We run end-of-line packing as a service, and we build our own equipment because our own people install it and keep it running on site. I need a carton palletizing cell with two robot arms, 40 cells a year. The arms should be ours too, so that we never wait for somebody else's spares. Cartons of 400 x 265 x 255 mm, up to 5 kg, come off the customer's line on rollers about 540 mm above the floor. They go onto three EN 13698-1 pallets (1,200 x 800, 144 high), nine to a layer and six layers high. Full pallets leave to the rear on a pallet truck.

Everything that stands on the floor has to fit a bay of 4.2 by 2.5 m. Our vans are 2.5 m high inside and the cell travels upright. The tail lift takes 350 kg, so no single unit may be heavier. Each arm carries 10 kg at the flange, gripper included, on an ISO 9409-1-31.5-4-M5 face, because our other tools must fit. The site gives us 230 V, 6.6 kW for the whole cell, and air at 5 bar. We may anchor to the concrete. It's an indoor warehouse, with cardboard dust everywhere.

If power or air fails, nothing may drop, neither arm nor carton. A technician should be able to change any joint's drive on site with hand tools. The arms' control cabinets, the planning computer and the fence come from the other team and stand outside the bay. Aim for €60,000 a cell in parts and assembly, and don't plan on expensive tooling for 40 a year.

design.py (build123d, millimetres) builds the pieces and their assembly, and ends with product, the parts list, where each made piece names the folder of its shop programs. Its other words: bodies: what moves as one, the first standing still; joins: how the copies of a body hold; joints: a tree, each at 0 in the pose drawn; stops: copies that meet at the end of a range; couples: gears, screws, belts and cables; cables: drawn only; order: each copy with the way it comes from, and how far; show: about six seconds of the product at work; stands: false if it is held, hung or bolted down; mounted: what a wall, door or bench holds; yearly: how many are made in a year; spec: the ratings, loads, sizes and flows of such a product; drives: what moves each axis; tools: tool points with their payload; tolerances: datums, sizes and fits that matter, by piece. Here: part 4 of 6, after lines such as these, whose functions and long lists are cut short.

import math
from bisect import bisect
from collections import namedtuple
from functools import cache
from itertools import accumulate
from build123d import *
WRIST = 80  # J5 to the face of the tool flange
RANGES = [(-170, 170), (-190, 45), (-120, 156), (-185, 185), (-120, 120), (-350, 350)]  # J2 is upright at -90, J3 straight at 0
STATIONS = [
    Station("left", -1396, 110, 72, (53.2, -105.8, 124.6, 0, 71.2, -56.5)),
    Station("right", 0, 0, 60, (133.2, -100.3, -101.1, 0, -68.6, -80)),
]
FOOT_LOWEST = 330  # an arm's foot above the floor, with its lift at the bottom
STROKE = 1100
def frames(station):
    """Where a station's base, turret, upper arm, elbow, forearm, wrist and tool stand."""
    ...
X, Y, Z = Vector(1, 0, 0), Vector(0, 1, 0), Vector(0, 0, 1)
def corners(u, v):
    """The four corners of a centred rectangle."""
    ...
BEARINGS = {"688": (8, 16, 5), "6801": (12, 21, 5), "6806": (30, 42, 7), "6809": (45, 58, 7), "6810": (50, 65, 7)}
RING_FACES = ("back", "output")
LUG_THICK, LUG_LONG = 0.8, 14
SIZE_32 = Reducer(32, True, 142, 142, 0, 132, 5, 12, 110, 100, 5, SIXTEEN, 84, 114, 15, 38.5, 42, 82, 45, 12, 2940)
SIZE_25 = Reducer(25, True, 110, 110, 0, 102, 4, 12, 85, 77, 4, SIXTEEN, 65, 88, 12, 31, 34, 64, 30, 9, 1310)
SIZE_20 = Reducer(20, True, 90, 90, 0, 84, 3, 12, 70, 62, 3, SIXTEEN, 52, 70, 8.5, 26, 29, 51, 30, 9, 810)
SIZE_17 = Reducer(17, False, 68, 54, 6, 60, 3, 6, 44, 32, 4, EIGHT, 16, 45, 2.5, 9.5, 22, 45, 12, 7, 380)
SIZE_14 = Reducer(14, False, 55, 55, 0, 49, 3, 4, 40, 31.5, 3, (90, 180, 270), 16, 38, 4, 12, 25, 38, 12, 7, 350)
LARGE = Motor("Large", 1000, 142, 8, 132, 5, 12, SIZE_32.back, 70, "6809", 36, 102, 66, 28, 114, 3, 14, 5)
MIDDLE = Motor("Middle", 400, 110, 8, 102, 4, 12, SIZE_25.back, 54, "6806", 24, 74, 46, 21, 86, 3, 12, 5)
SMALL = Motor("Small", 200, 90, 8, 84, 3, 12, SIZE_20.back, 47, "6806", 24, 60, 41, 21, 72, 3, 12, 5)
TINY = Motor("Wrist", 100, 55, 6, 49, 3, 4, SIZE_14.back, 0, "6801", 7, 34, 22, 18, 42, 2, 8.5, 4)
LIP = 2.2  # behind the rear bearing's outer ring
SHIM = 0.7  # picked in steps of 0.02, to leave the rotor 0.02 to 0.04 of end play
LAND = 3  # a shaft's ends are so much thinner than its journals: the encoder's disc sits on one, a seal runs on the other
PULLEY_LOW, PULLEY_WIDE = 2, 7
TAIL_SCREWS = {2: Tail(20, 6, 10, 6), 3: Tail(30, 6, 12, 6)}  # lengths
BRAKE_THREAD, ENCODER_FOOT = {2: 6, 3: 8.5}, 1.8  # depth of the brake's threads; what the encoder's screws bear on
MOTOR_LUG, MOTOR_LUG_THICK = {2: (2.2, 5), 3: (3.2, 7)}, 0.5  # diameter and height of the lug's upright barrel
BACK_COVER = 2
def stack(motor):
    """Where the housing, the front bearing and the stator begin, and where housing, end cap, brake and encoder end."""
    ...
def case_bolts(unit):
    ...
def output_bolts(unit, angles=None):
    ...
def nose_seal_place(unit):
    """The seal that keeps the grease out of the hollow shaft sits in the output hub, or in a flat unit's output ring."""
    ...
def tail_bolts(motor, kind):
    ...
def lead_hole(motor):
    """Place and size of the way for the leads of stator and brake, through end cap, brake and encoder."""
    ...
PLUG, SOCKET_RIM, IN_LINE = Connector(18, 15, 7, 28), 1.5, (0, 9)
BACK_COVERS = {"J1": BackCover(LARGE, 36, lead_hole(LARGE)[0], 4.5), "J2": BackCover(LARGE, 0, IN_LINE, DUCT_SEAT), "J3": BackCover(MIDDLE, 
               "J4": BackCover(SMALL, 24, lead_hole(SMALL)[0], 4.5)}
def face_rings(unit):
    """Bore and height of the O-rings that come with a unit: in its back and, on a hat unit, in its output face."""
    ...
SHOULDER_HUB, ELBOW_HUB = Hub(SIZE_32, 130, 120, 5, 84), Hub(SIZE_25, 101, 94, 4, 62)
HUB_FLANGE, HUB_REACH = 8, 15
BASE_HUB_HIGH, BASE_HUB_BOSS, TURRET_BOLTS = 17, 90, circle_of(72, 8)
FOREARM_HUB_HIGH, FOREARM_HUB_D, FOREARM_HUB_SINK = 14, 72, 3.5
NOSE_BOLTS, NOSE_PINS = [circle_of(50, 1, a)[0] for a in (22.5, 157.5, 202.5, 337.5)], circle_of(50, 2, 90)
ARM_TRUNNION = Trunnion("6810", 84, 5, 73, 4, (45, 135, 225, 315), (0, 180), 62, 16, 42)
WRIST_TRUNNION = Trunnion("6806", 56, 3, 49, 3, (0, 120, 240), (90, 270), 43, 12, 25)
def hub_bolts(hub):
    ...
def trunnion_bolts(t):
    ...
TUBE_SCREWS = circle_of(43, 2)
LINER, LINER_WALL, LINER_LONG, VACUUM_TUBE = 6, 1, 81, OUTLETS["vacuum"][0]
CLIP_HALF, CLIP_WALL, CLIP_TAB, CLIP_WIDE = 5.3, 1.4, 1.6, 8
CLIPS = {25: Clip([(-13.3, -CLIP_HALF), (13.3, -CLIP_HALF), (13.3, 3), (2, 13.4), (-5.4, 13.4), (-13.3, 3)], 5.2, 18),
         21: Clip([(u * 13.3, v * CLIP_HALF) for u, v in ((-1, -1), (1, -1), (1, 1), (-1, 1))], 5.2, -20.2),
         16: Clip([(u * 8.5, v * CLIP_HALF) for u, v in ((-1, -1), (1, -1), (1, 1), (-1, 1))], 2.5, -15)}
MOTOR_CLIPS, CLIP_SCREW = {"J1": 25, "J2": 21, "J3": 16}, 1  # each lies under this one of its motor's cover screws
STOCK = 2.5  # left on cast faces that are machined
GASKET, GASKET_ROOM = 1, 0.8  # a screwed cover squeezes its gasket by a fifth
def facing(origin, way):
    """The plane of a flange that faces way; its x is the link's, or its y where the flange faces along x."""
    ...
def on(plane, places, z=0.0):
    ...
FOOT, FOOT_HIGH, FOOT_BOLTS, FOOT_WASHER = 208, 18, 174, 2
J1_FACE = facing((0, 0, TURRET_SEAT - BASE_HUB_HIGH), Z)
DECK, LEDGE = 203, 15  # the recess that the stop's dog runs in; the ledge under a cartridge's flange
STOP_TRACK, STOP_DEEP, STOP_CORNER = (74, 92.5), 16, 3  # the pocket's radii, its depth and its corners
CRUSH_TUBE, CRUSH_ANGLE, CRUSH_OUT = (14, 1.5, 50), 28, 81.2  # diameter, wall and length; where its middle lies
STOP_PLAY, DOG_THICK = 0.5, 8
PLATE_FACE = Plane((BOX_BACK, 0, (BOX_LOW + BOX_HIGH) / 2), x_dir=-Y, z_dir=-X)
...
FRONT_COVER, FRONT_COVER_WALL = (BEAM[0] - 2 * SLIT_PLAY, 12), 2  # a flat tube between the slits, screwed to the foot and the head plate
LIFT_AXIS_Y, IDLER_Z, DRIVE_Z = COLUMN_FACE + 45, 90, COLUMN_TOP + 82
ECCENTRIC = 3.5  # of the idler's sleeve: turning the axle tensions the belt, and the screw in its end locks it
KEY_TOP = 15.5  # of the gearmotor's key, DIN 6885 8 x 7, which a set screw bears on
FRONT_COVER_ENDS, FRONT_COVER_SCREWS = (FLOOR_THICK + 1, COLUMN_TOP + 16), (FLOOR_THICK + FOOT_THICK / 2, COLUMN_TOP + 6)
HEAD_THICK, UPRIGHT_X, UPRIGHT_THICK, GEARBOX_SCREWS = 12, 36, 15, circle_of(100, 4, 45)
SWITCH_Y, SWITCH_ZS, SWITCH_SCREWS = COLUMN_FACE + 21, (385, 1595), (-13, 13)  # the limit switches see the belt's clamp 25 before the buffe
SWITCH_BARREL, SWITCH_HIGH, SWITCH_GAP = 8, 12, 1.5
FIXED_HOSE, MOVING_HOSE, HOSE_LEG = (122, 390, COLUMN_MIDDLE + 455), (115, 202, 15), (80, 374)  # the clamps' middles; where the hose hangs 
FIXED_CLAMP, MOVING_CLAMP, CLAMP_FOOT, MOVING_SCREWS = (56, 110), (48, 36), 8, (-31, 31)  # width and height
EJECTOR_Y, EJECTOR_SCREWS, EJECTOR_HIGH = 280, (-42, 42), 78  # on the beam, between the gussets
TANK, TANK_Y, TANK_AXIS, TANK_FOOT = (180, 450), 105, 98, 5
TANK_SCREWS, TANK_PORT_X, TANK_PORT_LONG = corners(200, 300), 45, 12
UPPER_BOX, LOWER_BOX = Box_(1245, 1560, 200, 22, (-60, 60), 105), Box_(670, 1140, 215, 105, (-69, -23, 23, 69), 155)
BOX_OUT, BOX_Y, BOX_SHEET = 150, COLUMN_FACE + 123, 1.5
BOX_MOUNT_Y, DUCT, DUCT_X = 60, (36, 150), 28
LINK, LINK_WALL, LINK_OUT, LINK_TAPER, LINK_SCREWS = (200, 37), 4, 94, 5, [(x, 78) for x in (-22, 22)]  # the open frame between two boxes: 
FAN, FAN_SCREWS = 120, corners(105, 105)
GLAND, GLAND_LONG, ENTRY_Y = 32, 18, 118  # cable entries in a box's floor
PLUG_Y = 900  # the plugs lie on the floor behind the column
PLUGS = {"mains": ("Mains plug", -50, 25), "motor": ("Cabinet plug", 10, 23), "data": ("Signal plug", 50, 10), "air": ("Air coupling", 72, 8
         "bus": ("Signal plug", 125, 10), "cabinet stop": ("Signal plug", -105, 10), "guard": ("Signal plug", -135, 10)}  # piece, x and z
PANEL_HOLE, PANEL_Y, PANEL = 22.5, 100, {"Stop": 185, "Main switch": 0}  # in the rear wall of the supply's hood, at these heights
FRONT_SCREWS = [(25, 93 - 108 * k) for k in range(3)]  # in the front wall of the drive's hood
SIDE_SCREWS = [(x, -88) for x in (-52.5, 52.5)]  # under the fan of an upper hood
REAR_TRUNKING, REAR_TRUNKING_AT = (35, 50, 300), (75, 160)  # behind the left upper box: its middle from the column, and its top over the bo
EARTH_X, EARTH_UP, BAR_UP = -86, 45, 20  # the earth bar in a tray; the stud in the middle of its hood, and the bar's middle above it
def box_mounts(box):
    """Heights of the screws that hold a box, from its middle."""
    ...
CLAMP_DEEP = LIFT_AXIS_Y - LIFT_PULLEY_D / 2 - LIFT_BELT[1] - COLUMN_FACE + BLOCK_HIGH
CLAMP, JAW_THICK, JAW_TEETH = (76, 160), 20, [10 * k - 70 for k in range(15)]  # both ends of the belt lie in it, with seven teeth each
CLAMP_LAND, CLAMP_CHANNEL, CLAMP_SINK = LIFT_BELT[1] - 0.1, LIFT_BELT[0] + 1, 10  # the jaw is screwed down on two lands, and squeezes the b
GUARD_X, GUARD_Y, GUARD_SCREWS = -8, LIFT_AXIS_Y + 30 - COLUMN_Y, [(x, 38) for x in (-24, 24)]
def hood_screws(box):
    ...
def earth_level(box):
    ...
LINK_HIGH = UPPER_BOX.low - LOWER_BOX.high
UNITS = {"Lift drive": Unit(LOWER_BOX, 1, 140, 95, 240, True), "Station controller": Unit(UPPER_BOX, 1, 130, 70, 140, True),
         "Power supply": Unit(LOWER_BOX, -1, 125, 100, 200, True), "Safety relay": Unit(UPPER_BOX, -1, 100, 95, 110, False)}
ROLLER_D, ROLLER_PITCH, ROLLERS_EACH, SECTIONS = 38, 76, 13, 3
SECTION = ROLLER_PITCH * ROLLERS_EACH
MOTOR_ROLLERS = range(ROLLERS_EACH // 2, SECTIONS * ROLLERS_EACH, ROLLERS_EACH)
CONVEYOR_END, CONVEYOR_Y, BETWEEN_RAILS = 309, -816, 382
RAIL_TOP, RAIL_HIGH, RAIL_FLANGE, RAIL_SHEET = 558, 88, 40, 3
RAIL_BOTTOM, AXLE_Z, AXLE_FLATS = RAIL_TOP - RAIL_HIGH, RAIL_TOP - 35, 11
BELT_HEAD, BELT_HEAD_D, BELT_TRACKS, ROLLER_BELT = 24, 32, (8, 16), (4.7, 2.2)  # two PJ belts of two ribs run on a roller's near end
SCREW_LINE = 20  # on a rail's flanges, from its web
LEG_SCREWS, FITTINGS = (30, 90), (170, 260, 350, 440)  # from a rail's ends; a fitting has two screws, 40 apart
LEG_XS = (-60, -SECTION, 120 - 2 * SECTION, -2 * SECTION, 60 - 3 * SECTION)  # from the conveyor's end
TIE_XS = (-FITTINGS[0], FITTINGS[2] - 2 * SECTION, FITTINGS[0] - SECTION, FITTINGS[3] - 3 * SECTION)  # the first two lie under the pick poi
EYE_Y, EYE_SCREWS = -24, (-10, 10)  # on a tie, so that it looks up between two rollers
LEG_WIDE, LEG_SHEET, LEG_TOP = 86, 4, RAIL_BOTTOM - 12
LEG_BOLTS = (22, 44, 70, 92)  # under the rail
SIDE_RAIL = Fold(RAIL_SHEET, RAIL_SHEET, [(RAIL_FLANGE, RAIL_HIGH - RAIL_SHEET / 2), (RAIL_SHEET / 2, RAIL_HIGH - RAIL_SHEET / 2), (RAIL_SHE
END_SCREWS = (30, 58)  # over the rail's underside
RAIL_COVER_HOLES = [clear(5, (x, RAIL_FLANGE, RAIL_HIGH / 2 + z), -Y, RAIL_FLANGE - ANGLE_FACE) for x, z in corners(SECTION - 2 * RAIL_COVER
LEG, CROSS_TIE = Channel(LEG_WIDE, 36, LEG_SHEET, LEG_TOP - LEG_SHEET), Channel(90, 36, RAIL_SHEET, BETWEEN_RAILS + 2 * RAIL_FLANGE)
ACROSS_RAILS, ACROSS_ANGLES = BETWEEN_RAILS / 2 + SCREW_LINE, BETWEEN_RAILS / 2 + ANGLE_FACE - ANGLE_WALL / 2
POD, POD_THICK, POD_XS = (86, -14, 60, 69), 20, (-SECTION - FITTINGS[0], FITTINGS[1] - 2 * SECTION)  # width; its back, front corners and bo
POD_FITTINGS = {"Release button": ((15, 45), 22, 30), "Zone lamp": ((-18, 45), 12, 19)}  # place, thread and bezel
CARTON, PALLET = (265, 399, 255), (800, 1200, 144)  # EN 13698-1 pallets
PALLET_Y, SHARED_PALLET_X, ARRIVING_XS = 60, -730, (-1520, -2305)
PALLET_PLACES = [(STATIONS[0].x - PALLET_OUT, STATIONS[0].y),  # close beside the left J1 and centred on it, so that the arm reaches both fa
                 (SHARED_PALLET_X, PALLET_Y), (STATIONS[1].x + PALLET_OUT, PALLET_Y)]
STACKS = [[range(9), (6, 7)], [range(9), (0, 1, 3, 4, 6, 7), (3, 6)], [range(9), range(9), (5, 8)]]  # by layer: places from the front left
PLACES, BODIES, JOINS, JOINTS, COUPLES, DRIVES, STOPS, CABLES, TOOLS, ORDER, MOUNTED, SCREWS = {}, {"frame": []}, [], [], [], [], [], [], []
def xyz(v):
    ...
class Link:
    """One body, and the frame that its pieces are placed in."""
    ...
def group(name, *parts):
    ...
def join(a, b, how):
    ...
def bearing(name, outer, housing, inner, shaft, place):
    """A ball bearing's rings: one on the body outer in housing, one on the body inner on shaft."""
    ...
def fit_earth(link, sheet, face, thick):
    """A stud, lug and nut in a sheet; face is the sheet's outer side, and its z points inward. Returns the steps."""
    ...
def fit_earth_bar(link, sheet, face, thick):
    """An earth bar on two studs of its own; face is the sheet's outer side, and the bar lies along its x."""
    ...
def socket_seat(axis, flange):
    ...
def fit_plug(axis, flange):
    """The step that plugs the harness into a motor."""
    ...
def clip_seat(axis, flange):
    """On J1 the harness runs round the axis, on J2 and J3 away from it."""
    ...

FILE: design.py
def close_motor(name, axis, host):
    """The steps that close a motor's back: the cover with its screws, and the socket, clip or liner that it carries."""
    motor = AXES[axis].motor
    m, back, lid, places = motor.tail_m, stack(motor).tail - BACK_COVER, host.add(f"{axis} motor cover"), tail_bolts(motor, "cover")
    fittings = []
    if axis in MOTOR_CLIPS:
        clip = clip_seat(axis, host)
        fittings += [clip.put(clip.add(f"Cable clip {MOTOR_CLIPS[axis]}"), Z, 15), clip.screws(m, 16, [Z * CLIP_TAB], -Z, travel=40)]
        del places[CLIP_SCREW]
    if axis in BACK_COVERS:
        seat = socket_seat(axis, host)
        fittings.append(seat.put(join(seat.add("Motor socket"), lid, "glue"), Z, 20))
    if axis == "J6":
        fittings += [group(f"{name} liner", host.put(join(host.add("Wrist liner", Pos(0, 0, back)), lid, "glue")), host.put(host.add("Barbed elbow", facing(Z * back, -Z)), -Z, 10)), host.put(f"@{name} liner", -Z, 95)]
    return [host.put(lid, -Z, 10), host.screws(m, TAIL_SCREWS[m].cover, [(x, y, back) for x, y in places], Z, travel=30), *fittings]


def fit_motor(side, axis, host):
    """A motor cartridge, built on the bench; host is the frame of its flange. The stator is shrunk in, and the brake's disc slides on the shaft's flat.
    Housing and end cap are warmed for their bearings, and the shim is picked from the depths measured before the cap goes on."""
    name, motor = f"{side} {axis}", AXES[axis].motor
    at, kind, rotor, (d, _, wide), m = stack(motor), motor.name, Link(f"{name} rotor", host.frame), BEARINGS[motor.bearing], motor.tail_m
    rotor.hinge(rotor.name, host)
    housing, cap = host.add(f"{kind} motor housing"), host.add(f"{kind} end cap")
    shaft = rotor.add(f"{axis if motor is TINY else kind} rotor shaft")
    stator, magnets = join(host.add(f"{kind} stator"), housing, "press"), join(rotor.add(f"{kind} rotor"), shaft, "glue")
    seal = join(host.add(f"Shaft seal {d}", Pos(0, 0, at.front + 1)), housing, "press")
    front, back = bearing(motor.bearing, host, housing, rotor, shaft, Pos(0, 0, at.front - wide)), bearing(motor.bearing, host, cap, rotor, shaft, Pos(0, 0, at.cap + LIP))
    shim = host.add(f"Shim {motor.bearing}", Pos(0, 0, at.cap + LIP - SHIM))
    bush = join(host.add(f"Lead bush {lead_hole(motor)[1]}", Pos(*lead_hole(motor)[0], at.cap)), cap, "press")
    lug = host.add(f"Motor lug M{m}", facing((*tail_bolts(motor, "earth")[0], at.end), -Z))
    brake = [host.add(f"{kind} brake body"), rotor.add(f"{kind} brake disc")]
    encoder = [host.add(f"{kind} encoder head"), join(rotor.add(f"{kind} encoder disc"), shaft, "glue")]
    screws = lambda part, z: host.screws(m, getattr(TAIL_SCREWS[m], part), [(x, y, z) for x, y in tail_bolts(motor, part)], Z, travel=45)
    bench = group(f"{name} motor", host.put(housing), host.put(seal, Z, 10), host.put(front, -Z, 50), host.put(stator, -Z, 50),
                  group(f"{name} shaft", host.put(shaft), host.put(magnets, -Z, 70)), host.put(f"@{name} shaft", -Z, 100),
                  group(f"{name} cap", host.put(cap), host.put(shim, Z, 15), host.put(back, Z, 15), host.put(bush, Z, 12)), host.put(f"@{name} cap", -Z, 40),
                  host.put(lug, -Z, 35), screws("earth", at.end - MOTOR_LUG_THICK), host.put(brake, -Z, 30), screws("brake", at.brake),
                  host.put(encoder, -Z, 15), screws("encoder", at.brake - ENCODER_FOOT), *close_motor(name, axis, host))
    return bench, rotor, shaft, [stator, magnets]


def fit_reducer(side, axis, case, output, wave, shaft):
    """A strain wave unit's parts on their three bodies, with its O-rings, as a group. The shaft's flat drives the wave generator, and retaining compound holds it on."""
    unit = AXES[axis].unit
    spline_on, flexspline_on = (output, case) if unit.hat else (case, output)
    generator, flexspline, inner_ring = join(wave.add(f"{axis} wave generator"), shaft, "glue"), flexspline_on.add(f"{axis} flexspline"), output.add(f"{axis} bearing inner ring")
    spline = spline_on.add(f"{axis} circular spline")
    parts = [spline, case.add(f"{axis} bearing outer ring"), inner_ring, flexspline, generator, *([case.add(f"{axis} lip seal")] if unit is not SIZE_14 else [])]
    bench = [case.put(parts), *(case.put(link.add(f"{axis} {face} O-ring", Pos(0, 0, z)), way, 5) for face, link, way, (_, z) in zip(RING_FACES, (case, output), (-Z, Z), face_rings(unit)))]
    if unit is SIZE_17:
        seat = Pos(0, 0, -unit.race)
        bench.append(case.put([join(output.add("Bearing 688 outer ring", seat), inner_ring, "press"), wave.add("Bearing 688 inner ring", seat)], Z, 15))
    if unit is SIZE_14:
        bench.append(case.put(fit_nose_seal(output, unit, inner_ring), Z, 15))
    return group(f"{side} {axis} reducer", *bench), [generator, spline if axis == "J1" else flexspline]


def fit_nose_seal(output, unit, holder):
    return join(output.add(f"Shaft seal {unit.shaft - LAND}", Pos(0, 0, nose_seal_place(unit))), holder, "press")


# N m after the gearing, and degrees a second. Rated is the lower of the motor's steady torque and the unit's limit for average torque.
# A hat unit's circular spline turns once for each ratio + 1 turns of the motor.
Axis_ = namedtuple("Axis_", "unit motor ratio rated peak speed")
AXES = {"J1": Axis_(SIZE_32, LARGE, 80, 190, 395, 300), "J2": Axis_(SIZE_32, LARGE, 120, 280, 459, 225), "J3": Axis_(SIZE_25, MIDDLE, 100, 95, 204, 225),
        "J4": Axis_(SIZE_20, SMALL, 80, 34, 74, 360), "J5": Axis_(SIZE_17, TINY, 100, 14, 37, 360), "J6": Axis_(SIZE_14, TINY, 80, 5.4, 19, 430)}


def power(name, axis, by):
    DRIVES.append({"joint": name, "by": by, "rated": AXES[axis].rated, "peak": AXES[axis].peak, "speed": AXES[axis].speed, "brake": True})


def fit_cartridge(side, axis, host, face, output, sense):
    """Motor and reducer in the link host; output is the driven link's flange. sense is 1 if that flange turns about its z as the joint does.
    Returns the steps, and the frame of the motor's flange."""
    unit, motor, ratio = AXES[axis][:3]
    name, case = f"{side} {axis}", host.within(face)
    flange = case.within(Pos(0, 0, -unit.length))
    bench, rotor, shaft, by = fit_motor(side, axis, flange)
    reducer, mesh = fit_reducer(side, axis, case, output, Link(rotor.name, case.frame), shaft)
    COUPLES.append({"follows": rotor.name, "drive": name, "ratio": sense * (ratio + 1 if unit.hat else -ratio), "between": mesh, "unit": True})
    power(name, axis, by)
    length = {32: 45, 25: 40, 20: 35, 14: 35}[unit.size]
    return [bench, case.put(f"@{name} motor", Z, 150), reducer, case.put(f"@{name} reducer", Z, 70), case.screws(unit.m, length, [(x, y, -unit.step) for x, y in case_bolts(unit)], -Z, travel=length + 25)], flange


def fit_hub(output, piece, unit, seat, length):
    """An output hub with its seal, screwed to the circular spline; the screws' heads bear at the height seat."""
    hub = output.add(piece)
    return [group(hub, output.put(hub), output.put(fit_nose_seal(output, unit, hub), -Z, 8)), output.put(f"@{hub}", Z, 70),
            output.screws(unit.out_m, length, [(x, y, seat) for x, y in output_bolts(unit)], -Z, travel=length + 30)]


def fit_trunnion(free, kind, t, length, travel):
    """A trunnion, its screws and the sleeve that is pushed into it."""
    trunnion = free.add(f"{kind} trunnion")
    return [free.put(trunnion, Z, travel), free.screws(t.m, length, [(x, y, t.thick) for x, y in trunnion_bolts(t)], -Z), {"put": [join(free.add(f"{kind} grommet"), trunnion, "press")], "in_place": "opened"}]


def close_fork(output, hub, hub_piece, free, plug):
    """The output hub on one side of a fork; on the other the motor's plug, and the trunnion over it."""
    top = HUB_REACH + HUB_FLANGE
    return [*fit_hub(output, hub_piece, hub.unit, top, 30), output.screws(hub.m, 20, [(x, y, top) for x, y in hub_bolts(hub)], -Z, travel=50), plug, *fit_trunnion(free, "Arm", ARM_TRUNNION, 16, 70)]


def support_bearing(name, link, casting, fork, face):
    seat = link.within(face).within(Pos(0, 0, -BEARINGS[name][2]))
    return [join(seat.add(f"Bearing {name} outer ring"), casting, "press"), Link(fork.name, seat.frame).add(f"Bearing {name} inner ring")]


def fit_cover(link, piece, gasket, seam, places, m, seat, length):
    way = Y * math.copysign(1, seam)
    return [link.put(link.add(gasket, Plane.XZ.offset(-seam - GASKET * (seam > 0))), way, 30), link.put(link.add(piece), way, 30), link.screws(m, length, [Vector(x, seam, z) + way * seat for x, z in places], -way, travel=length + 16)]


def fit_stop(base, casting):
    """The slider and the crush tubes lie greased in their pocket; the turret shuts them in."""
    floor = DECK - STOP_DEEP
    tubes = [base.add("Crush tube", Rot(0, 0, s * CRUSH_ANGLE) * Pos(CRUSH_OUT, 0, floor + CRUSH_TUBE[0] / 2) * Rot(90, 0, 0)) for s in (1, -1)]
    return [base.put([join(copy, casting, "rests") for copy in copies], Z, 30) for copies in (tubes, [base.add("Stop slider", Pos(0, 0, floor))])]


def build_turret(side, turret, casting):
    """The turret with the stop's dog, and the lug of its earth wire."""
    dog, earth = turret.within(Pos(0, 0, TURRET_LOW - DOG_THICK)), turret.within(TURRET_EARTH)
    return group(f"{side} turret", turret.put(casting), dog.put([join(dog.add("Dowel 8x16", Pos(x, y, 0)), casting, "press") for x, y in DOG_PINS], -Z, 20),
                 dog.put(dog.add("Stop dog"), -Z, 12), dog.screws(6, 20, [(x, y, 0) for x, y in DOG_SCREWS], Z),
                 {"put": [earth.add("Earth lug")], "path": [earth.way(Z * 15), earth.way(-X * 35), earth.way(Z * 260)]}, earth.screws(4, 8, [Z * LUG_THICK], -Z, True, 90))


def holder_seats(forearm):
    """The frames of the holder's two sockets, and of its clip."""
    sockets = {axis: forearm.within(facing((HOLDER_XS[0], *at), X)) for axis, at in HOLDER_SOCKETS.items()}
    return sockets, forearm.within(Plane((HOLDER_CLIP, HOLDER_FLOOR, CLIPS[16].screw), x_dir=Z, z_dir=-Y))


def fit_holder(side, forearm):
    """The wrist motors' cables are drawn out through the window, and get their sockets there."""
    sockets, clip = holder_seats(forearm)
    from_aside = lambda piece, z: {"put": [seat.add(piece, Pos(0, 0, z)) for seat in sockets.values()], "path": [forearm.way(X * 11), forearm.way(-Y * 50)]}
    return [group(f"{side} holder", forearm.put(forearm.add("Socket holder")), forearm.put([seat.add("Cable socket") for seat in sockets.values()], -X, 15),
                  from_aside("Socket ring", HOLDER_WALL), from_aside("Motor plug", HOLDER_WALL + SOCKET_RING - SOCKET_RIM),
                  clip.put(clip.add("Cable clip 16"), Z, 50), clip.screws(3, 8, [Z * CLIP_TAB], -Z, travel=60), clip.put(clip.add("Nut M3", facing(-Z * HOLDER_BRIDGE, -Z)), -Z, 10)),
            forearm.put(f"@{side} holder", -Y, 70), forearm.screws(3, 10, [(x, -FLANK_SEAM - HOLDER_WALL, z) for x, z in HOLDER_SCREWS], Y, True)]

def build_wrist(side, elbow, forearm, wrist, tool):
    """The forearm with J4, J5, the wrist and J6. Returns its group, and the frames of its motors' flanges."""
    casting, body_casting = forearm.add("Forearm"), wrist.add("Wrist body")
    hub = elbow.within(NOSE_FACE.offset(-FOREARM_HUB_HIGH))
    roll, roll_motor = fit_cartridge(side, "J4", forearm, J4_FACE, hub, 1)
    flange, seat, back = forearm.within(J5_MOTOR), forearm.within(PLATE_SEAT), forearm.within(INPUT_FACE)
    pitch_motor = flange.within(Rot(0, 0, -90))  # its cables leave toward the elbow
    bench, rotor, shaft, by = fit_motor(side, "J5", pitch_motor)
    motor_pulley = join(rotor.add("Wrist pulley", Pos(0, 0, PULLEY_LOW)), shaft, "glue")
    lead = Link(f"{side} J5 input", back.frame)
    lead.hinge(lead.name, forearm)
    input_shaft, input_cap = lead.add("Input shaft"), back.add("Input cap")
    input_pulley = join(lead.add("Input pulley", Pos(0, 0, INPUT_SHAFT.outside[-1][1])), input_shaft, "glue")
    case = forearm.within(J5_FACE)
    reducer, mesh = fit_reducer(side, "J5", case, wrist.within(WRIST_DRIVEN), Link(lead.name, case.frame), input_shaft)
    band = flange.add("Wrist belt", Pos(0, 0, PULLEY_LOW + PULLEY_WIDE / 2))
    COUPLES.extend([{"follows": lead.name, "drive": f"{side} J5", "ratio": -AXES["J5"].ratio, "between": mesh, "unit": True}, {"follows": rotor.name, "drive": lead.name, "between": [motor_pulley, input_pulley], "belt": band}])
    power(f"{side} J5", "J5", by)
    free, t = forearm.within(FORK_FREE), WRIST_TRUNNION
    rings = support_bearing(t.bearing, wrist, body_casting, forearm, J5_BEARING)
    twist, twist_motor = fit_cartridge(side, "J6", wrist, J6_FACE, tool.within(Pos(0, 0, J6_FACE.origin.X - WRIST)), 1)
    roll[0]["steps"].append(fit_plug("J4", roll_motor))  # the harness is drawn out to it, and it goes in with its plug on
    tool_flange = tool.add("Tool flange")
    nose = [tool.put(join(tool.add(piece, place), tool_flange, "press"), Z, 20) for piece, place in (("Liner bush", Pos()), (f"Shaft seal {LINER}", facing(-Z * TOOL_RECESS, -Z)))]
    return group(f"{side} forearm", forearm.put(casting), *roll, *fit_hub(hub, "Forearm hub", SIZE_20, FOREARM_HUB_HIGH - FOREARM_HUB_SINK, 16),
                 group(f"{side} J5 drive", bench, flange.put(f"@{side} J5 motor"), seat.put(seat.add("Motor plate"), -Z, 60), flange.screws(3, 10, [(x, y, 0) for x, y in case_bolts(TINY)], -Z), flange.put(motor_pulley, Z, 12)),
                 flange.put(f"@{side} J5 drive", Z, 75), seat.screws(3, 10, [(x, y, MOTOR_PLATE_THICK) for x, y in PLATE_SLOTS], -Z),
                 forearm.put(body_casting, X, 100), reducer, forearm.put(f"@{side} J5 reducer", Y, 40), wrist.screws(4, 8, on(WRIST_DRIVEN, output_bolts(SIZE_17), J5_FACE.origin.Y - WRIST_PLATE), Y, True, 95),
                 forearm.put(rings, -Y, 40), *fit_trunnion(free, "Wrist", t, 10, 35),
                 group(f"{side} J5 input", back.put(input_cap), back.put(bearing("6801", back, input_cap, lead, input_shaft, Pos(0, 0, -3)), -Z, 10), back.put(input_shaft, -Z, 20), back.put(input_pulley, Z, 12)),
                 back.put(f"@{side} J5 input", Z, 30), back.screws(3, 16, [(x, y, 2.5) for x, y in case_bolts(SIZE_17)], -Z),
                 {"put": [band], "in_place": "threaded"},  # hooked over the motor's pulley, slid on to the other, then tensioned in the motor plate's slots
                 *twist, tool.put(join(Link(wrist.name, tool.frame).add("Flange seal"), body_casting, "press"), Z, 15),
                 group(tool_flange, tool.put(tool_flange), *nose), tool.put(f"@{tool_flange}", Z, 20), tool.screws(3, 12, [(x, y, -4) for x, y in output_bolts(SIZE_14)], -Z),
                 *(tool.put(join(tool.add("Dowel 5x10", Pos(TOOL_PCD / 2, 0, z)), tool_flange, "press"), Z, 20) for z in (-16, -5)),
                 tool.put(join(tool.add("Vacuum gasket", Pos(0, 0, -TOOL_RECESS)), tool_flange, "press"), Z, 10), *fit_holder(side, forearm),
                 *fit_cover(forearm, "Belt cover", "Forearm gasket", FLANK_SEAM, BELT_SIDE_SCREWS, 3, 3, 10), *fit_cover(forearm, "Cable cover", "Forearm gasket", -FLANK_SEAM, CABLE_SIDE_SCREWS, 3, 3, 10)
                 ), [roll_motor, pitch_motor, twist_motor]


def build_gripper(side, tool):
    grip = tool.within(Rot(0, 0, BRACKET_TURN))
    hub, bracket = grip.add("Gripper hub"), grip.add("Gripper bracket", Pos(0, 0, BRACKET_TOP))
    holders = [grip.add("Cup holder", Pos(x, y, HOLDER_TOP)) for x, y in CUPS]
    elbows = [grip.add("Banjo elbow", Pos(x, y, BRACKET_TOP) * Rot(0, 0, math.degrees(math.atan2(-y, -x)))) for x, y in CUPS]
    cups = [grip.add("Suction cup", Pos(x, y, HOLDER_END)) for x, y in CUPS]
    nipples = [grip.put(grip.add("Tube nipple", Plane(way * HUB_D / 2 + Z * PORT_Z, z_dir=way)), way, 10) for way in PORT_WAYS]
    return [group(f"{side} hub", grip.put(hub), *nipples), grip.put(f"@{side} hub", Z, 15),
            group(f"{side} cups", grip.put(bracket), grip.put(holders, Z, 10), grip.put(elbows, -Z, 22), grip.put(cups, Z, 15)), grip.put(f"@{side} cups", Z, 15),
            grip.screws(5, 40, [(x, y, HOLDER_TOP) for x, y in GRIPPER_BOLTS], -Z)], grip


def build_connector_plate(side, base):
    plate = base.within(PLATE_FACE)
    outside = plate.within(Pos(0, 0, PLATE_THICK))
    posts = [(BOARD_AT[0] + x, BOARD_AT[1] + y) for x, y in BOARD_SCREWS]
    sheet, socket = plate.add("Connector plate"), outside.add("Base socket", Pos(*SOCKET_AT))
    fixings = [(SOCKET_AT[0] + x, SOCKET_AT[1] + y) for x, y in SOCKET_SCREWS]
    nuts = [join(plate.add("Clinch nut M4", facing((x, y, 0), -Z)), sheet, "press") for x, y in fixings]
    return [group(f"{side} connectors", plate.put(sheet), plate.put(nuts, -Z, 5), *fit_earth_bar(plate, sheet, facing((*PLATE_EARTH, PLATE_THICK), -Z), PLATE_THICK),
                  plate.put(socket, Z, 25), outside.screws(4, 10, [(x, y, 4) for x, y in fixings], -Z, travel=45),
                  outside.put([outside.add("Data socket", Pos(*DATA_AT)), outside.add("Vacuum bulkhead", Pos(*VACUUM_AT))], Z, 20),
                  plate.put([plate.add("Bulkhead nut", Pos(*at, -3)) for at in (DATA_AT, VACUUM_AT)], -Z, 20),
                  plate.put([plate.add("Standoff", Pos(x, y, -STANDOFF)) for x, y in posts], -Z, 10), plate.screws(3, 6, [(x, y, PLATE_THICK) for x, y in posts], -Z),
                  plate.put(plate.add("Interface board", Pos(*BOARD_AT, -STANDOFF) * Rot(0, 180, 0)), -Z, 40), plate.screws(3, 6, [(x, y, -STANDOFF - 1.6) for x, y in posts], Z)),
            plate.put(f"@{side} connectors", Z, 50), plate.screws(4, 10, [(x, y, PLATE_THICK) for x, y in PLATE_SCREWS], -Z),
            outside.put([outside.add("Base plug", Pos(*SOCKET_AT)), outside.add("Data plug", Pos(*DATA_AT))], Z, 25)]


def build_arm(station, disc):
    side = station.name
    links = [Link(f"{side} {name}", frame) for name, frame in zip(("carriage", "turret", "upper arm", "elbow", "forearm", "wrist", "tool"), frames(station))]
    base, turret, upper, elbow, forearm, wrist, tool = links
    for k, (axis, (low, high), angle) in enumerate(zip((Z, Y, Y, X, Y, Z), RANGES, station.angles), 1):
        links[k].hinge(f"{side} J{k}", links[k - 1], axis, [round(low - angle, 1), round(high - angle, 1)])
    base_casting, turret_casting, upper_casting, elbow_casting = base.add("Base"), turret.add("Turret"), upper.add("Upper arm"), elbow.add("Elbow housing")
    base_hub, shoulder_hub, elbow_hub = turret.within(J1_FACE), turret.within(TURRET_DRIVEN.offset(-HUB_REACH)), upper.within(EAR_DRIVEN.offset(-HUB_REACH))
    swing, swing_motor = fit_cartridge(side, "J1", base, J1_FACE, base_hub, 1)
    shoulder, shoulder_motor = fit_cartridge(side, "J2", upper, J2_FACE, shoulder_hub, -1)
    bend, bend_motor = fit_cartridge(side, "J3", elbow, J3_FACE, elbow_hub, -1)
    swing[0]["steps"].append(fit_plug("J1", swing_motor))  # the harness is drawn up through the base, and the motor goes in with its plug on
    forearm_group, wrist_motors = build_wrist(side, elbow, forearm, wrist, tool)
    shoulder_rings, elbow_rings = support_bearing("6810", upper, upper_casting, turret, J2_BEARING), support_bearing("6810", elbow, elbow_casting, upper, J3_BEARING)
    mouth, nose, hatch, bolts = turret.within(Pos(0, 0, TURRET_FLOOR + STOCK)), elbow.within(NOSE_FACE), elbow.within(HATCH), corners(FOOT_BOLTS, FOOT_BOLTS)
    gripper, grip = build_gripper(side, tool)
    ORDER.extend([
        base.put([join(base.add("Dowel 8x16", Pos(0, y, -8)), disc, "press") for y in (-92, 92)], Z, 20), base.put(base_casting, Z, 20),
        base.put([base.add("Foot washer", Pos(x, y, FOOT_HIGH)) for x, y in bolts], Z, 10), base.screws(10, 30, [(x, y, FOOT_HIGH + FOOT_WASHER) for x, y in bolts], -Z),
        *swing, *fit_hub(base_hub, "Base hub", SIZE_32, HUB_FLANGE, 16), *fit_stop(base, base_casting), *build_connector_plate(side, base),
        build_turret(side, turret, turret_casting), turret.put(f"@{side} turret", Z, 20),
        turret.screws(8, 25, [(x, y, TURRET_FLOOR) for x, y in TURRET_BOLTS], -Z, travel=90),
        mouth.put(tube := mouth.add("Base cable tube"), Z, 200), mouth.screws(3, 10, [(x, y, 3) for x, y in TUBE_SCREWS], -Z, True, 90), {"put": [join(mouth.add("Harness bush"), tube, "press")], "in_place": "opened"},
        turret.put(turret.add("Saddle cover", Pos(0, 0, SADDLE)), Z, 210), turret.screws(4, 10, [(x, y, SADDLE + 3) for x, y in SADDLE_SCREWS], -Z, True),
        group(f"{side} upper arm", upper.put(upper_casting), *shoulder, upper.put(shoulder_rings, -Y, 15)), turret.put(f"@{side} upper arm", Z, 190),
        *close_fork(shoulder_hub, SHOULDER_HUB, "Shoulder hub", turret.within(TURRET_FREE), fit_plug("J2", shoulder_motor)),
        turret.put(join(turret.add("Left turret cap"), turret_casting, "snap"), Y, 25), turret.put(join(turret.add("Right turret cap"), turret_casting, "snap"), -Y, 25),
        group(f"{side} elbow", elbow.put(elbow_casting), nose.put(nose.add("Elbow cable tube"), -Z, 20),
              nose.put([join(nose.add("Dowel 6x16", Pos(x, y, -7)), elbow_casting, "press") for x, y in NOSE_PINS], -Z, 20),
              forearm_group, elbow.put(f"@{side} forearm", X, 110), nose.screws(6, 20, [(x, y, NOSE - 3 - NOSE_PLATE) for x, y in NOSE_BOLTS], -Z, travel=200),
              *bend, elbow.put(elbow_rings, -Y, 15), hatch.put(elbow.add("Elbow hatch"), Z, 25), hatch.screws(3, 8, [(x, y, 3) for x, y in HATCH_SCREWS], -Z, travel=22)),
        upper.put(f"@{side} elbow", Z, 260), *close_fork(elbow_hub, ELBOW_HUB, "Elbow hub", upper.within(EAR_FREE), fit_plug("J3", bend_motor)),
        *fit_cover(upper, "Left elbow cover", "Elbow gasket", EAR_SEAM, EAR_SCREWS, 4, 4, 12), *fit_cover(upper, "Right elbow cover", "Elbow gasket", -EAR_SEAM, EAR_SCREWS, 4, 4, 12), *gripper])
    TOOLS.append({"on": f"Tool flange-{len(PLACES['Tool flange'])}", "at": tool.point(), "payload_kg": 10})
    return links, dict(zip(AXES, [swing_motor, shoulder_motor, bend_motor, *wrist_motors])), grip


def fit_hood(unit, wall, sheet):
    """What a hood carries besides its fan: the supply's has the stop button and the main switch, the others screwed mounting points."""
    box, end = UNITS[unit].box, LOWER_BOX.deep / 2
    if unit == "Power supply":
        panels = {name: wall.within(facing((end, PANEL_Y, z), X)) for name, z in PANEL.items()}
        return [step for name, panel in panels.items() for step in (panel.put(panel.add(f"{name} knob"), Z, 20), panel.put(panel.add(f"{name} contacts", Pos(0, 0, -BOX_SHEET)), -Z, 15))]
    m, way, places = (4, -X, [Vector(end, y, z) for y, z in FRONT_SCREWS]) if box is LOWER_BOX else (3, -Y, [Vector(x, BOX_OUT, z) for x, z in SIDE_SCREWS])
    return [wall.put([join(wall.add(f"Clinch nut M{m}", facing(at + way * BOX_SHEET, way)), sheet, "press") for at in places], way, 5), wall.screws(m, 6, places, way, True, bright=box is UPPER_BOX)]


def build_boxes(side, floor):
    """Two boxes on each flank of a column, with a link and a duct between them. Returns the trays' frames."""
    trays = {}
    for unit, (box, s, *_, cooled) in UNITS.items():
        name, bottom, level = "Lower" if box is LOWER_BOX else "Upper", (box.low - box.high) / 2, earth_level(box)
        wall = trays[unit] = floor.within(Pos(s * COLUMN_WIDE / 2, BOX_Y, (box.low + box.high) / 2) * Rot(0, 0, -90 * s))
        lid = wall.within(Rot(0, -90, 0))
        shell, cover_sheet, vent = wall.add(f"{name} tray"), lid.add({"Lift drive": "Drive hood", "Power supply": "Supply hood"}.get(unit, "Upper hood")), lid.within(facing((box.fan, BOX_OUT, 0), Y))
        nuts = [join(wall.add("Clinch nut M3", facing((x, BOX_OUT - 2 * BOX_SHEET, z), -Y)), shell, "press") for x, z in hood_screws(box)]
        fan = [vent.put(vent.add("Fan", Pos(0, 0, -BOX_SHEET)), -Z, 140), vent.put(vent.add("Fan guard"), Z, 10), vent.screws(4, 16, [(x, y, 5) for x, y in FAN_SCREWS], -Z, True, bright=True)] if cooled else []
        up, link = (1, [wall.put(wall.add("Box link", Pos(0, 0, LINK_HIGH / 2 - bottom)), Z, 10)]) if box is LOWER_BOX else (-1, [])
        ORDER.extend([
            group(shell, wall.put(shell), {"put": nuts, "path": [wall.way(-Y * 5), wall.way(X * 200)]}, *fit_earth_bar(wall, shell, Plane((EARTH_X, 0, level + BAR_UP), x_dir=Z, z_dir=Y), BOX_SHEET),
                  wall.put([wall.add("Cable gland", Pos(x, ENTRY_Y, bottom)) for x in box.entries], -Z, 12),
                  {"put": [wall.add("Gland nut", Pos(x, ENTRY_Y, bottom + BOX_SHEET)) for x in box.entries], "path": [wall.way(Z * 25), wall.way(Y * 60)]}),
            wall.put(f"@{shell}", Z if box is UPPER_BOX else Y, 15), *link, wall.screws(4, 8, [(x, y, -up * (bottom + BOX_SHEET)) for x, y in LINK_SCREWS], Z * up, True), wall.put(wall.add(unit), Y, 165),
            wall.screws(6, 12, [(s * BOX_MOUNT_Y, BOX_SHEET + 2, z) for z in box_mounts(box)], -Y),
            group(cover_sheet, lid.put(cover_sheet), *fit_earth(wall, cover_sheet, Plane((0, BOX_OUT, level), x_dir=Z, z_dir=-Y), BOX_SHEET), *fan, *fit_hood(unit, wall, cover_sheet)), wall.put(f"@{cover_sheet}", Y, 165),
            wall.screws(3, 6, [(x, BOX_OUT, z) for x, z in hood_screws(box)], -Y, True, bright=box is UPPER_BOX)])
        if unit == "Safety relay":
            ORDER.append(wall.put(join(wall.add("Rear trunking", Pos(box.deep / 2, *REAR_TRUNKING_AT)), cover_sheet, "glue"), X, 10))
        if box is LOWER_BOX:
            ORDER.append(wall.put(wall.add("Cable duct", Pos(0, DUCT_X, -bottom)), Z, 15))
    ORDER.append(floor.put([floor.add(piece, facing((x, PLUG_Y, z), Y)) for piece, x, z in PLUGS.values()], Y, 20))
    return trays


def build_lift(station):
    side, floor = station.name, Link("frame", Pos(station.x, station.y, 0))
    post = floor.within(Pos(0, COLUMN_Y, 0))
    foot = Link(f"{side} carriage", floor.frame * Pos(0, 0, FOOT_LOWEST + station.lift))
    slide = foot.within(Pos(0, CARRIAGE_FACE + CARRIAGE_THICK, CARRIAGE_MIDDLE) * Rot(90, 0, 0))  # z points away from the column
    face = floor.within(Pos(0, COLUMN_FACE, 0) * Rot(90, 0, 0))
    plate, column = floor.add(f"{side.title()} floor plate"), post.add("Column", Pos(0, 0, COLUMN_LOW))
    MOUNTED.append(plate)
    rails = [face.add("Guide rail", Pos(s * RAIL_X, RAIL_LOW, 0)) for s in (1, -1)]
    blocks = [slide.add("Guide block", Pos(x, z, -BLOCK_HIGH)) for x, z in BLOCKS]
    reach = BLOCKS[1][1] + BLOCK_LONG / 2 + 12
    ends = (FOOT_LOWEST + CARRIAGE_MIDDLE - reach, FOOT_LOWEST + CARRIAGE_MIDDLE + STROKE + reach)
    buffers = [[join(face.add("Rail buffer", Pos(s * RAIL_X, z, 0)), rail, "clamp") for s, rail in zip((1, -1), rails)] for z in ends]
    low, high = (floor.within(facing((0, LIFT_AXIS_Y, z), X)) for z in (IDLER_Z, DRIVE_Z))
    idler, wheel = Link(f"{side} lift idler", low.frame), Link(f"{side} lift pulley", high.frame)
    axle, guard = low.within(Pos(ECCENTRIC, 0, 0)), post.within(Pos(GUARD_X, GUARD_Y, COLUMN_TOP + HEAD_THICK))
    mount = high.within(Pos(0, 0, UPRIGHT_X + UPRIGHT_THICK))
    gearmotor = [mount.add("Gearmotor case"), Link(wheel.name, mount.frame).add("Gearmotor shaft")]
    pulley, idler_wheel = wheel.add("Lift pulley"), idler.add("Lift idler")
    band, head = low.add("Lift belt", Rot(0, 0, 90)), post.add("Head plate", Pos(0, 0, COLUMN_TOP))
    clamp = slide.within(Pos(0, 0, -CLAMP_DEEP))
    clamp_block, jaw = clamp.add("Belt clamp"), clamp.add("Clamp jaw", Pos(0, 0, -CLAMP_LAND - JAW_THICK))
    beam, back = foot.add("Platform beam", Pos(0, 0, BEAM_MIDDLE)), slide.add("Back plate", Pos(0, 0, CARRIAGE_THICK))
    disc = join(foot.add("Mounting disc", Pos(0, 0, -DISC_THICK)), beam, "weld")  # MAG fillet welds
    gussets = [foot.add("Gusset", facing((s * GUSSET_X - PLATFORM_THICK / 2, 0, 0), X)) for s in (1, -1)]
    JOINS.extend([g, other, "weld"] for g in gussets for other in (beam, back))
    flanks, clamped = {s: floor.within(Pos(0, 0, COLUMN_MIDDLE) * Rot(0, 90 - 90 * s, 0)) for s in (1, -1)}, SIDE_COVER_SCREWS[3:5]
    JOINTS.append({"name": f"{side} lift", "type": "slide", "on": "frame", "moves": foot.name, "at": slide.point((RAIL_X, 0, -30)), "axis": [0, 0, 1], "range": [-station.lift, STROKE - station.lift]})
    wheel.hinge(wheel.name, floor)
    idler.hinge(idler.name, floor)
    STOPS.extend([{"joint": f"{side} lift", "at": -station.lift, "between": [blocks[0], buffers[0][0]]}, {"joint": f"{side} lift", "at": STROKE - station.lift, "between": [blocks[1], buffers[1][0]]}])
    COUPLES.extend([{"follows": wheel.name, "drive": f"{side} lift", "ratio": -360 / 250, "between": [pulley, clamp_block], "belt": band}, {"follows": idler.name, "drive": wheel.name, "between": [idler_wheel, pulley], "belt": band}])
    DRIVES.append({"joint": f"{side} lift", "by": gearmotor, "rated": 1800, "peak": 3000, "speed": 390, "brake": True})  # the drive limits the peak, for the gearbox's bearings
    ORDER.extend([
        floor.put(plate) if not ORDER else floor.put(plate, Z, 20),
        floor.put(floor.add("Air tank", Pos(0, TANK_Y, FLOOR_THICK)), Z, 20), floor.screws(6, 16, [(x, TANK_Y + y, FLOOR_THICK + TANK_FOOT) for x, y in TANK_SCREWS], -Z),
        group(f"{side} column", post.put(column), post.put(post.add("Column foot", Pos(0, 0, FLOOR_THICK)), -Z, 10), post.screws(10, 30, [(x, y, FLOOR_THICK + 11) for x, y in COLUMN_PORTS], Z, travel=45),
              face.put(rails, Z, 10), face.screws(6, 25, [(s * RAIL_X, RAIL_LOW + z, 13) for s in (1, -1) for z in RAIL_HOLES], -Z, travel=40)),
        post.put(f"@{side} column", Z, 20), post.screws(10, 30, [(x, y, COLUMN_LOW) for x, y in FOOT_SCREWS], -Z),
        floor.put([floor.add("Limit switch", facing((-COLUMN_WIDE / 2, SWITCH_Y, z), -X)) for z in SWITCH_ZS], -X, 60), floor.screws(4, 20, [(-COLUMN_WIDE / 2 - SWITCH_HIGH, SWITCH_Y, z + v) for z in SWITCH_ZS for v in SWITCH_SCREWS], X, travel=30),
        floor.put(buffers[0], Z, COLUMN_TOP), floor.put(blocks[::2], Z, COLUMN_TOP), floor.put(slide.add("Rail clamp", Pos(*RAIL_CLAMP, -BLOCK_HIGH)), Z, COLUMN_TOP), floor.put(blocks[1::2], Z, COLUMN_TOP), floor.put(buffers[1], Z, 300),
        floor.put([idler_wheel, axle.add("Idler sleeve")], -Y, 130), axle.put(axle.add("Idler axle"), Z, 200),
        axle.put(axle.add("Axle washer", Pos(0, 0, -COLUMN_WIDE / 2 - 3)), -Z, 10), axle.screws(8, 20, [(0, 0, -COLUMN_WIDE / 2 - 3)], Z),
        group(f"{side} head", post.put(head), high.put(join(high.add("Drive upright", Pos(0, 0, UPRIGHT_X)), head, "weld"), Y, 10)), post.put(f"@{side} head", Z, 10),
        post.screws(10, 30, [(x, y, COLUMN_TOP + HEAD_THICK) for x, y in COLUMN_PORTS], -Z), mount.put(gearmotor, Z, 90), mount.screws(8, 30, [(x, y, -UPRIGHT_THICK) for x, y in GEARBOX_SCREWS], Z), high.put(pulley, -Z, 70),
        high.put(wheel.add("Set screw M6x20", facing(X * (KEY_TOP + 20), X)), X, 60),
        clamp.put(jaw, Z, 70), {"put": [band], "in_place": "threaded"}, clamp.put(clamp_block, Z, 50), clamp.screws(6, 50, [(x, y, CLAMP_DEEP - CLAMP_SINK) for x, y in CLAMP_BOLTS], -Z, travel=65),
        slide.put(slide.add("Carriage"), Z, 20), slide.screws(6, 20, [(x + u, z + v, CARRIAGE_THICK - 7) for x, z in [*BLOCKS, RAIL_CLAMP] for u, v in BLOCK_SCREWS], -Z, travel=32),
        slide.screws(8, 25, [(x, z, CARRIAGE_THICK - 9) for x, z in CLAMP_SCREWS], -Z, travel=38),
        group(f"{side} platform", foot.put(back), foot.put(gussets, -Y, 10), foot.put(beam, -Y, 230), foot.put(disc, Z, 10)), slide.put(f"@{side} platform", Z, 20),
        slide.screws(8, 30, [(x, z, CARRIAGE_THICK + PLATFORM_THICK) for x, z in BRACKET_SCREWS], -Z, True),
        floor.put(floor.add("Front cover", Pos(0, HOUSING_INSIDE, 0)), Z, COLUMN_TOP + 20), floor.screws(5, 10, [(0, HOUSING_INSIDE - FRONT_COVER_WALL, z) for z in FRONT_COVER_SCREWS], Y, travel=25),
        *(step for s, flank in flanks.items() for step in (flank.put(flank.add("Side cover"), X, 45), flank.screws(5, 12, [(HOUSING_WIDE / 2, LIP_Y, z) for z in SIDE_COVER_SCREWS if s < 0 or z not in clamped], -X, True))),
        floor.put(floor.add("Fixed hose clamp", Pos(FIXED_HOSE)), X, 10), flanks[1].screws(5, 20, [(HOUSING_WIDE / 2 + CLAMP_FOOT, LIP_Y, z) for z in clamped], -X),
        foot.put(foot.add("Moving hose clamp", Pos(MOVING_HOSE)), X, 10), foot.screws(6, 16, [(GUSSET_X + PLATFORM_THICK / 2 + CLAMP_FOOT, MOVING_HOSE[1] + u, MOVING_HOSE[2]) for u in MOVING_SCREWS], -X, travel=100),
        foot.put(foot.add("Ejector", Pos(0, EJECTOR_Y, -DISC_THICK)), Z, 320), foot.screws(4, 12, [(0, EJECTOR_Y + y, 4 - DISC_THICK) for y in EJECTOR_SCREWS], -Z, travel=90),
        guard.put(guard.add("Pulley guard"), Z, 130), guard.screws(5, 12, [(x, y, BOX_SHEET) for x, y in GUARD_SCREWS], -Z)])
    return floor, disc, build_boxes(side, floor)

def build_conveyor():
    """Each section is a zone: its middle roller has the motor, and ribbed belts turn the others."""
    line = Link("frame", Pos(CONVEYOR_END, CONVEYOR_Y, 0))
    beside = lambda x, s: line.within(Pos(x, s * BETWEEN_RAILS / 2, RAIL_BOTTOM) * Rot(0, 0, 90 - 90 * s))  # y points outward
    near = Plane((0, 2 - BETWEEN_RAILS / 2, AXLE_Z), x_dir=-X, z_dir=Y)
    rollers, belts = [], {}
    for k in range(SECTIONS * ROLLERS_EACH):
        kind = "Motor roller" if k in MOTOR_ROLLERS else "Roller"
        axle = line.within(Pos(-(k + 0.5) * ROLLER_PITCH, 0, 0)).within(near)
        shell = Link(f"roller {k + 1}", axle.frame)
        shell.hinge(shell.name, line)
        rollers.append([axle.add(f"{kind} axle"), shell.add(f"{kind} shell")])
        if k % ROLLERS_EACH:
            belts[k] = axle.add("Roller belt", Pos(-ROLLER_PITCH, 0, BELT_TRACKS[k % 2]))
    for motor in MOTOR_ROLLERS:
        DRIVES.append({"joint": f"roller {motor + 1}", "by": rollers[motor], "rated": 1.2, "peak": 3, "speed": 900, "brake": False})
        for j, k in ((motor + s * n, motor + s * (n + 1)) for s in (1, -1) for n in range(ROLLERS_EACH // 2)):
            COUPLES.append({"follows": f"roller {k + 1}", "drive": f"roller {j + 1}", "between": [rollers[k][1], rollers[j][1]], "belt": belts[max(j, k)]})
    for s, name in ((1, "far side"), (-1, "near side")):
        bench = [rail.put(rail.add("Side rail"), Z, 100) for rail in (beside(-(k + 0.5) * SECTION, s) for k in range(SECTIONS))]
        for x in LEG_XS:
            at, places = beside(x, s), [(u, SCREW_LINE, -LEG_SHEET) for u in (-LEG_SCREWS[0], LEG_SCREWS[0])]
            foot = at.add("Leg foot", (Pos(0, RAIL_FLANGE - LEG.high, -RAIL_BOTTOM) * Rot(0, 0, 180)) if s > 0 else Pos(0, RAIL_FLANGE, -RAIL_BOTTOM))  # the far feet point away from the pallets
            MOUNTED.append(foot)
            leg = join(at.add("Leg", Plane((0, RAIL_FLANGE, LEG_SHEET + LEG.length / 2 - RAIL_BOTTOM), x_dir=Z, z_dir=-Y)), foot, "weld")
            angle = x == LEG_XS[0] or s < 0 and x != LEG_XS[2]
            fixing = [at.put(at.add("Rail angle"), Y, 50), at.screws(6, 16, places, Z, travel=120)] if angle else at.bolts(6, 16, places, Z, LEG_SHEET + RAIL_SHEET, Y * 60, travel=120)
            bench += [at.put(at.add("Leg head"), -Z, 10), *fixing,
                      group(foot, at.put(foot), at.put(leg, Z, 10)), at.put(f"@{foot}", -Z, 110), *at.bolts(8, 20, [(0, RAIL_FLANGE + LEG_SHEET, -z) for z in LEG_BOLTS], -Y, 2 * LEG_SHEET, -Y * 80, True)]
        ORDER.extend([group(name, line.put(bench[0]["put"]), *bench[1:]), line.put(f"@{name}", -Y, 20)])
        if s > 0:  # the belts are stretched over the rollers' free ends
            ORDER.extend([*(line.put(pair, -Y, 15) for pair in rollers), *({"put": [band for k, band in belts.items() if k % 2 == odd], "in_place": "threaded"} for odd in (0, 1))])
    ties = [line.within(Pos(x, 0, RAIL_BOTTOM) * Rot(0, 0, 90)) for x in TIE_XS]
    for k, tie in enumerate(ties):
        sheet = tie.put(tie.add("Cross tie", Rot(0, 180, 0)), -Z, 40)
        eye = [tie.put(tie.add("Photo eye", Pos(0, EYE_Y, 0)), Z, 10), tie.screws(4, 12, [(x, EYE_Y, -RAIL_SHEET) for x in EYE_SCREWS], Z)] if k < 2 else []
        ORDER.extend([group(f"tie {k + 1}", tie.put(sheet["put"]), *eye), tie.put(f"@tie {k + 1}", -Z, 40)] if eye else [sheet])
        ORDER.extend(step for s in (1, -1) for step in tie.bolts(6, 16, [(s * ACROSS_RAILS, y, -RAIL_SHEET) for y in (-20, 20)], Z, 2 * RAIL_SHEET, X * s * 60))
    pods = [beside(x, -1).within(Pos(0, SCREW_LINE, 0)) for x in POD_XS]
    for pod in pods:
        block_name = pod.add("Button pod", Pos(0, 0, -POD_THICK))
        fittings = [step for name, (at, d, _) in POD_FITTINGS.items() for step in (pod.put(pod.add(name, Pos(at)), Z, 35), pod.put(pod.add(f"Panel nut M{d}", Pos(*at, -POD_THICK)), -Z, 12))]
        ORDER.extend([group(block_name, pod.put(block_name), *fittings), pod.put(f"@{block_name}", -Z, 20), *pod.bolts(6, 35, [(-20, 0, -POD_THICK), (20, 0, -POD_THICK)], Z, POD_THICK + RAIL_SHEET, Y * 100)])
    button = beside(FITTINGS[1] - SECTIONS * SECTION, -1).within(Pos(0, SCREW_LINE, -4))
    ORDER.extend([button.put(button.add("Stop button"), Y, 60), *button.bolts(6, 16, [(-20, 0, 0), (20, 0, 0)], Z, 4 + RAIL_SHEET, Y * 60 + Z * 40)])
    for rail in (beside(-(k + 0.5) * SECTION, -1) for k in range(SECTIONS)):
        ORDER.extend([rail.put(rail.add("Rail cover"), Y, 10), rail.screws(5, 12, [hole.at for hole in RAIL_COVER_HOLES], -Y, True)])
    end = line.within(Pos(SIDE_RAIL.length / 2 - SECTION / 2, 0, RAIL_BOTTOM) * Rot(0, 0, -90))
    ORDER.extend([end.put(end.add("End stop"), Z, 110), end.screws(5, 12, [(s * ACROSS_ANGLES, RAIL_SHEET, z) for s in (1, -1) for z in END_SCREWS], -Y)])
    return line, ties[:2], button, pods


def lay_cartons(grip):
    floor = Link("frame", Pos())
    for (x, y), layers in zip(PALLET_PLACES, STACKS):
        ORDER.append(floor.put(floor.add("Pallet", Pos(x, y, 0)), Y, 30))
        for k, layer in enumerate(layers):
            ORDER.append(floor.put([floor.add("Carton", Pos(x + (n % 3 - 1) * (CARTON[0] + 1), y + (n // 3 - 1) * (CARTON[1] + 1), PALLET[2] + k * CARTON[2])) for n in layer], Z, 10))
    for k, x in enumerate(ARRIVING_XS, 1):
        arriving = Link(f"arriving carton {k}", Pos(x, CONVEYOR_Y, AXLE_Z + ROLLER_D / 2))
        JOINTS.append({"name": f"infeed {k}", "type": "slide", "on": "frame", "moves": arriving.name, "at": arriving.point(), "axis": [1, 0, 0], "range": [0, 350], "loose": True})
        ORDER.append(floor.put(arriving.add("Carton", Rot(0, 0, 90)), Z, 20))
    ORDER.append(grip.put(grip.add("Carton", Pos(0, 0, CUP_LIP) * Rot(0, 0, -2)), Z, 10))


ARMS = []
for station in STATIONS:
    floor_frame, mounting_disc, box_frames = build_lift(station)
    ARMS.append((station, floor_frame, box_frames, *build_arm(station, mounting_disc)))
CONVEYOR = build_conveyor()
lay_cartons(ARMS[-1][-1])


# ================================================================ cables and air lines
def cable(d, finish, *corners, radius=0):
    """A cable along straights between corners, (link, place). Its bends have this radius, a corner's own (its third item) or 3.3 diameters,
    as far as the straights allow."""
    spots = [(link.name, Vector(link.point(at))) for link, at, *_ in corners]
    radii = [max(radius, 3.3 * d, *own) for _, _, *own in corners]
    straights = [b - a for (_, a), (_, b) in zip(spots, spots[1:])]
    ways = [straight.normalized() for straight in straights]
    halves = [0, *(math.radians(a.get_angle(b)) / 2 for a, b in zip(ways, ways[1:])), 0]
    room = [straight.length / (math.tan(a) + math.tan(b) + 1e-6) for straight, a, b in zip(straights, halves, halves[1:])]
    through = [[spots[0][0], xyz(spots[0][1]), xyz(ways[0])]]
    for k, ((name, corner), a, b) in enumerate(zip(spots[1:], ways, ways[1:])):
        half, r = halves[k + 1], min(radii[k + 1], *room[k:k + 2])
        middle = corner + (b - a).normalized() * r * (1 / math.cos(half) - 1) if half > 0.02 else corner
        bend = [(corner - a * r * math.tan(half), a), (middle, (a + b).normalized()), (corner + b * r * math.tan(half), b)] if half > 0.02 else [(corner, a)]
        through += [[name, xyz(at), xyz(way)] for at, way in bend if min((at - end).length for end in (Vector(through[-1][1]), spots[-1][1])) > 0.4]
    CABLES.append({"d": d, "finish": finish, "through": [*through, [spots[-1][0], xyz(spots[-1][1]), xyz(ways[-1])]]})


def along(link, *places):
    return [(link, Vector(at)) for at in places]


def strand(trunk, place):
    """One cable's corners in a bundle; place is (u, v) across it. A corner's third item is the way of u there, and between such corners the bundle twists evenly.
    The cables' bends share their centres."""
    spots = [Vector(link.point(at)) for link, at, *_ in trunk]
    ways = [(b - a).normalized() for a, b in zip(spots, spots[1:])]
    turns, run = list(zip(ways[:1] + ways, ways + ways[-1:])), [0, *accumulate((b - a).length for a, b in zip(spots, spots[1:]))]
    sides, twists, out = [Plane(spots[0], z_dir=ways[0]).x_dir], [], []
    for (link, _, *hint), (a, b), s in zip(trunk, turns, run):
        for way in (Vector(link.way(h)) for h in hint):
            last = twists[-1][1] if twists else 0
            twists.append((s, last + math.remainder(math.atan2(way.dot(a.cross(sides[-1])), way.dot(sides[-1])) - last, math.tau)))
        sides.append(sides[-1] - (a + b) * (sides[-1].dot(b) / (1 + a.dot(b))))
    twists = [(-1, twists[0][1]), *twists, (run[-1] + 1, twists[-1][1])]
    for (link, *_), spot, (a, b), side, s in zip(trunk, spots, turns, sides, run):
        (s0, t0), (s1, t1) = twists[(k := bisect(twists, (s, 0))) - 1:k + 1]
        offset = (side * place[0] + a.cross(side) * place[1]).rotate(Axis((0, 0, 0), a), math.degrees(t0 + (t1 - t0) * (s - s0) / (s1 - s0)))
        inward, half = b - a * a.dot(b), math.radians(a.get_angle(b)) / 2
        radius = BUNDLE_BEND / min(math.tan(half), 1) - offset.dot(inward.normalized()) if half > 0.02 else 0
        out.append((link, (link.frame.inverse() * Pos(spot + offset - a * (offset.dot(a + b) / a.dot(a + b)))).position, radius))
    return out


POWER, SIGNAL, AIR, MAINS, EARTH = "orange rubber", "green rubber", "blue plastic", "black rubber", "yellow plastic"
TWIN_LEAD = (-1, 1)
MOTOR_CABLES, ENCODER_CABLE = (8, 8, 6, 5, 5, 5), 4  # diameters; the phases are 1.5, 0.75 and 0.34 mm2
PHASE_LEAD, BRAKE_LEAD, ENCODER_LEAD = {LARGE: 2, MIDDLE: 1.6, SMALL: 1.2, TINY: 1}, {LARGE: 1.2, MIDDLE: 1.2, SMALL: 1, TINY: 0.8}, 0.7  # over their PTFE; earth as the phases
# Places in the harness of each axis's two cables, of the vacuum tube, and of the turret's earth wire
HARNESS = {"J2": ((-2, 9.6), (4.6, 7.3)), "J3": ((-10.5, 0), (11.5, 0)), "J4": ((-5.6, 2.5), (-6.7, -3)), "J5": ((5.6, 2.5), (6.6, -3)), "J6": ((-2.1, -3), (2.5, -3))}
VACUUM_PLACE, EARTH_PLACE = (0, 2.5), (-8, 6.2)
BUNDLE_BEND, BESIDE_PLUG, UNDER_COVER = 21, 6, -FLANK_SEAM - 6.5
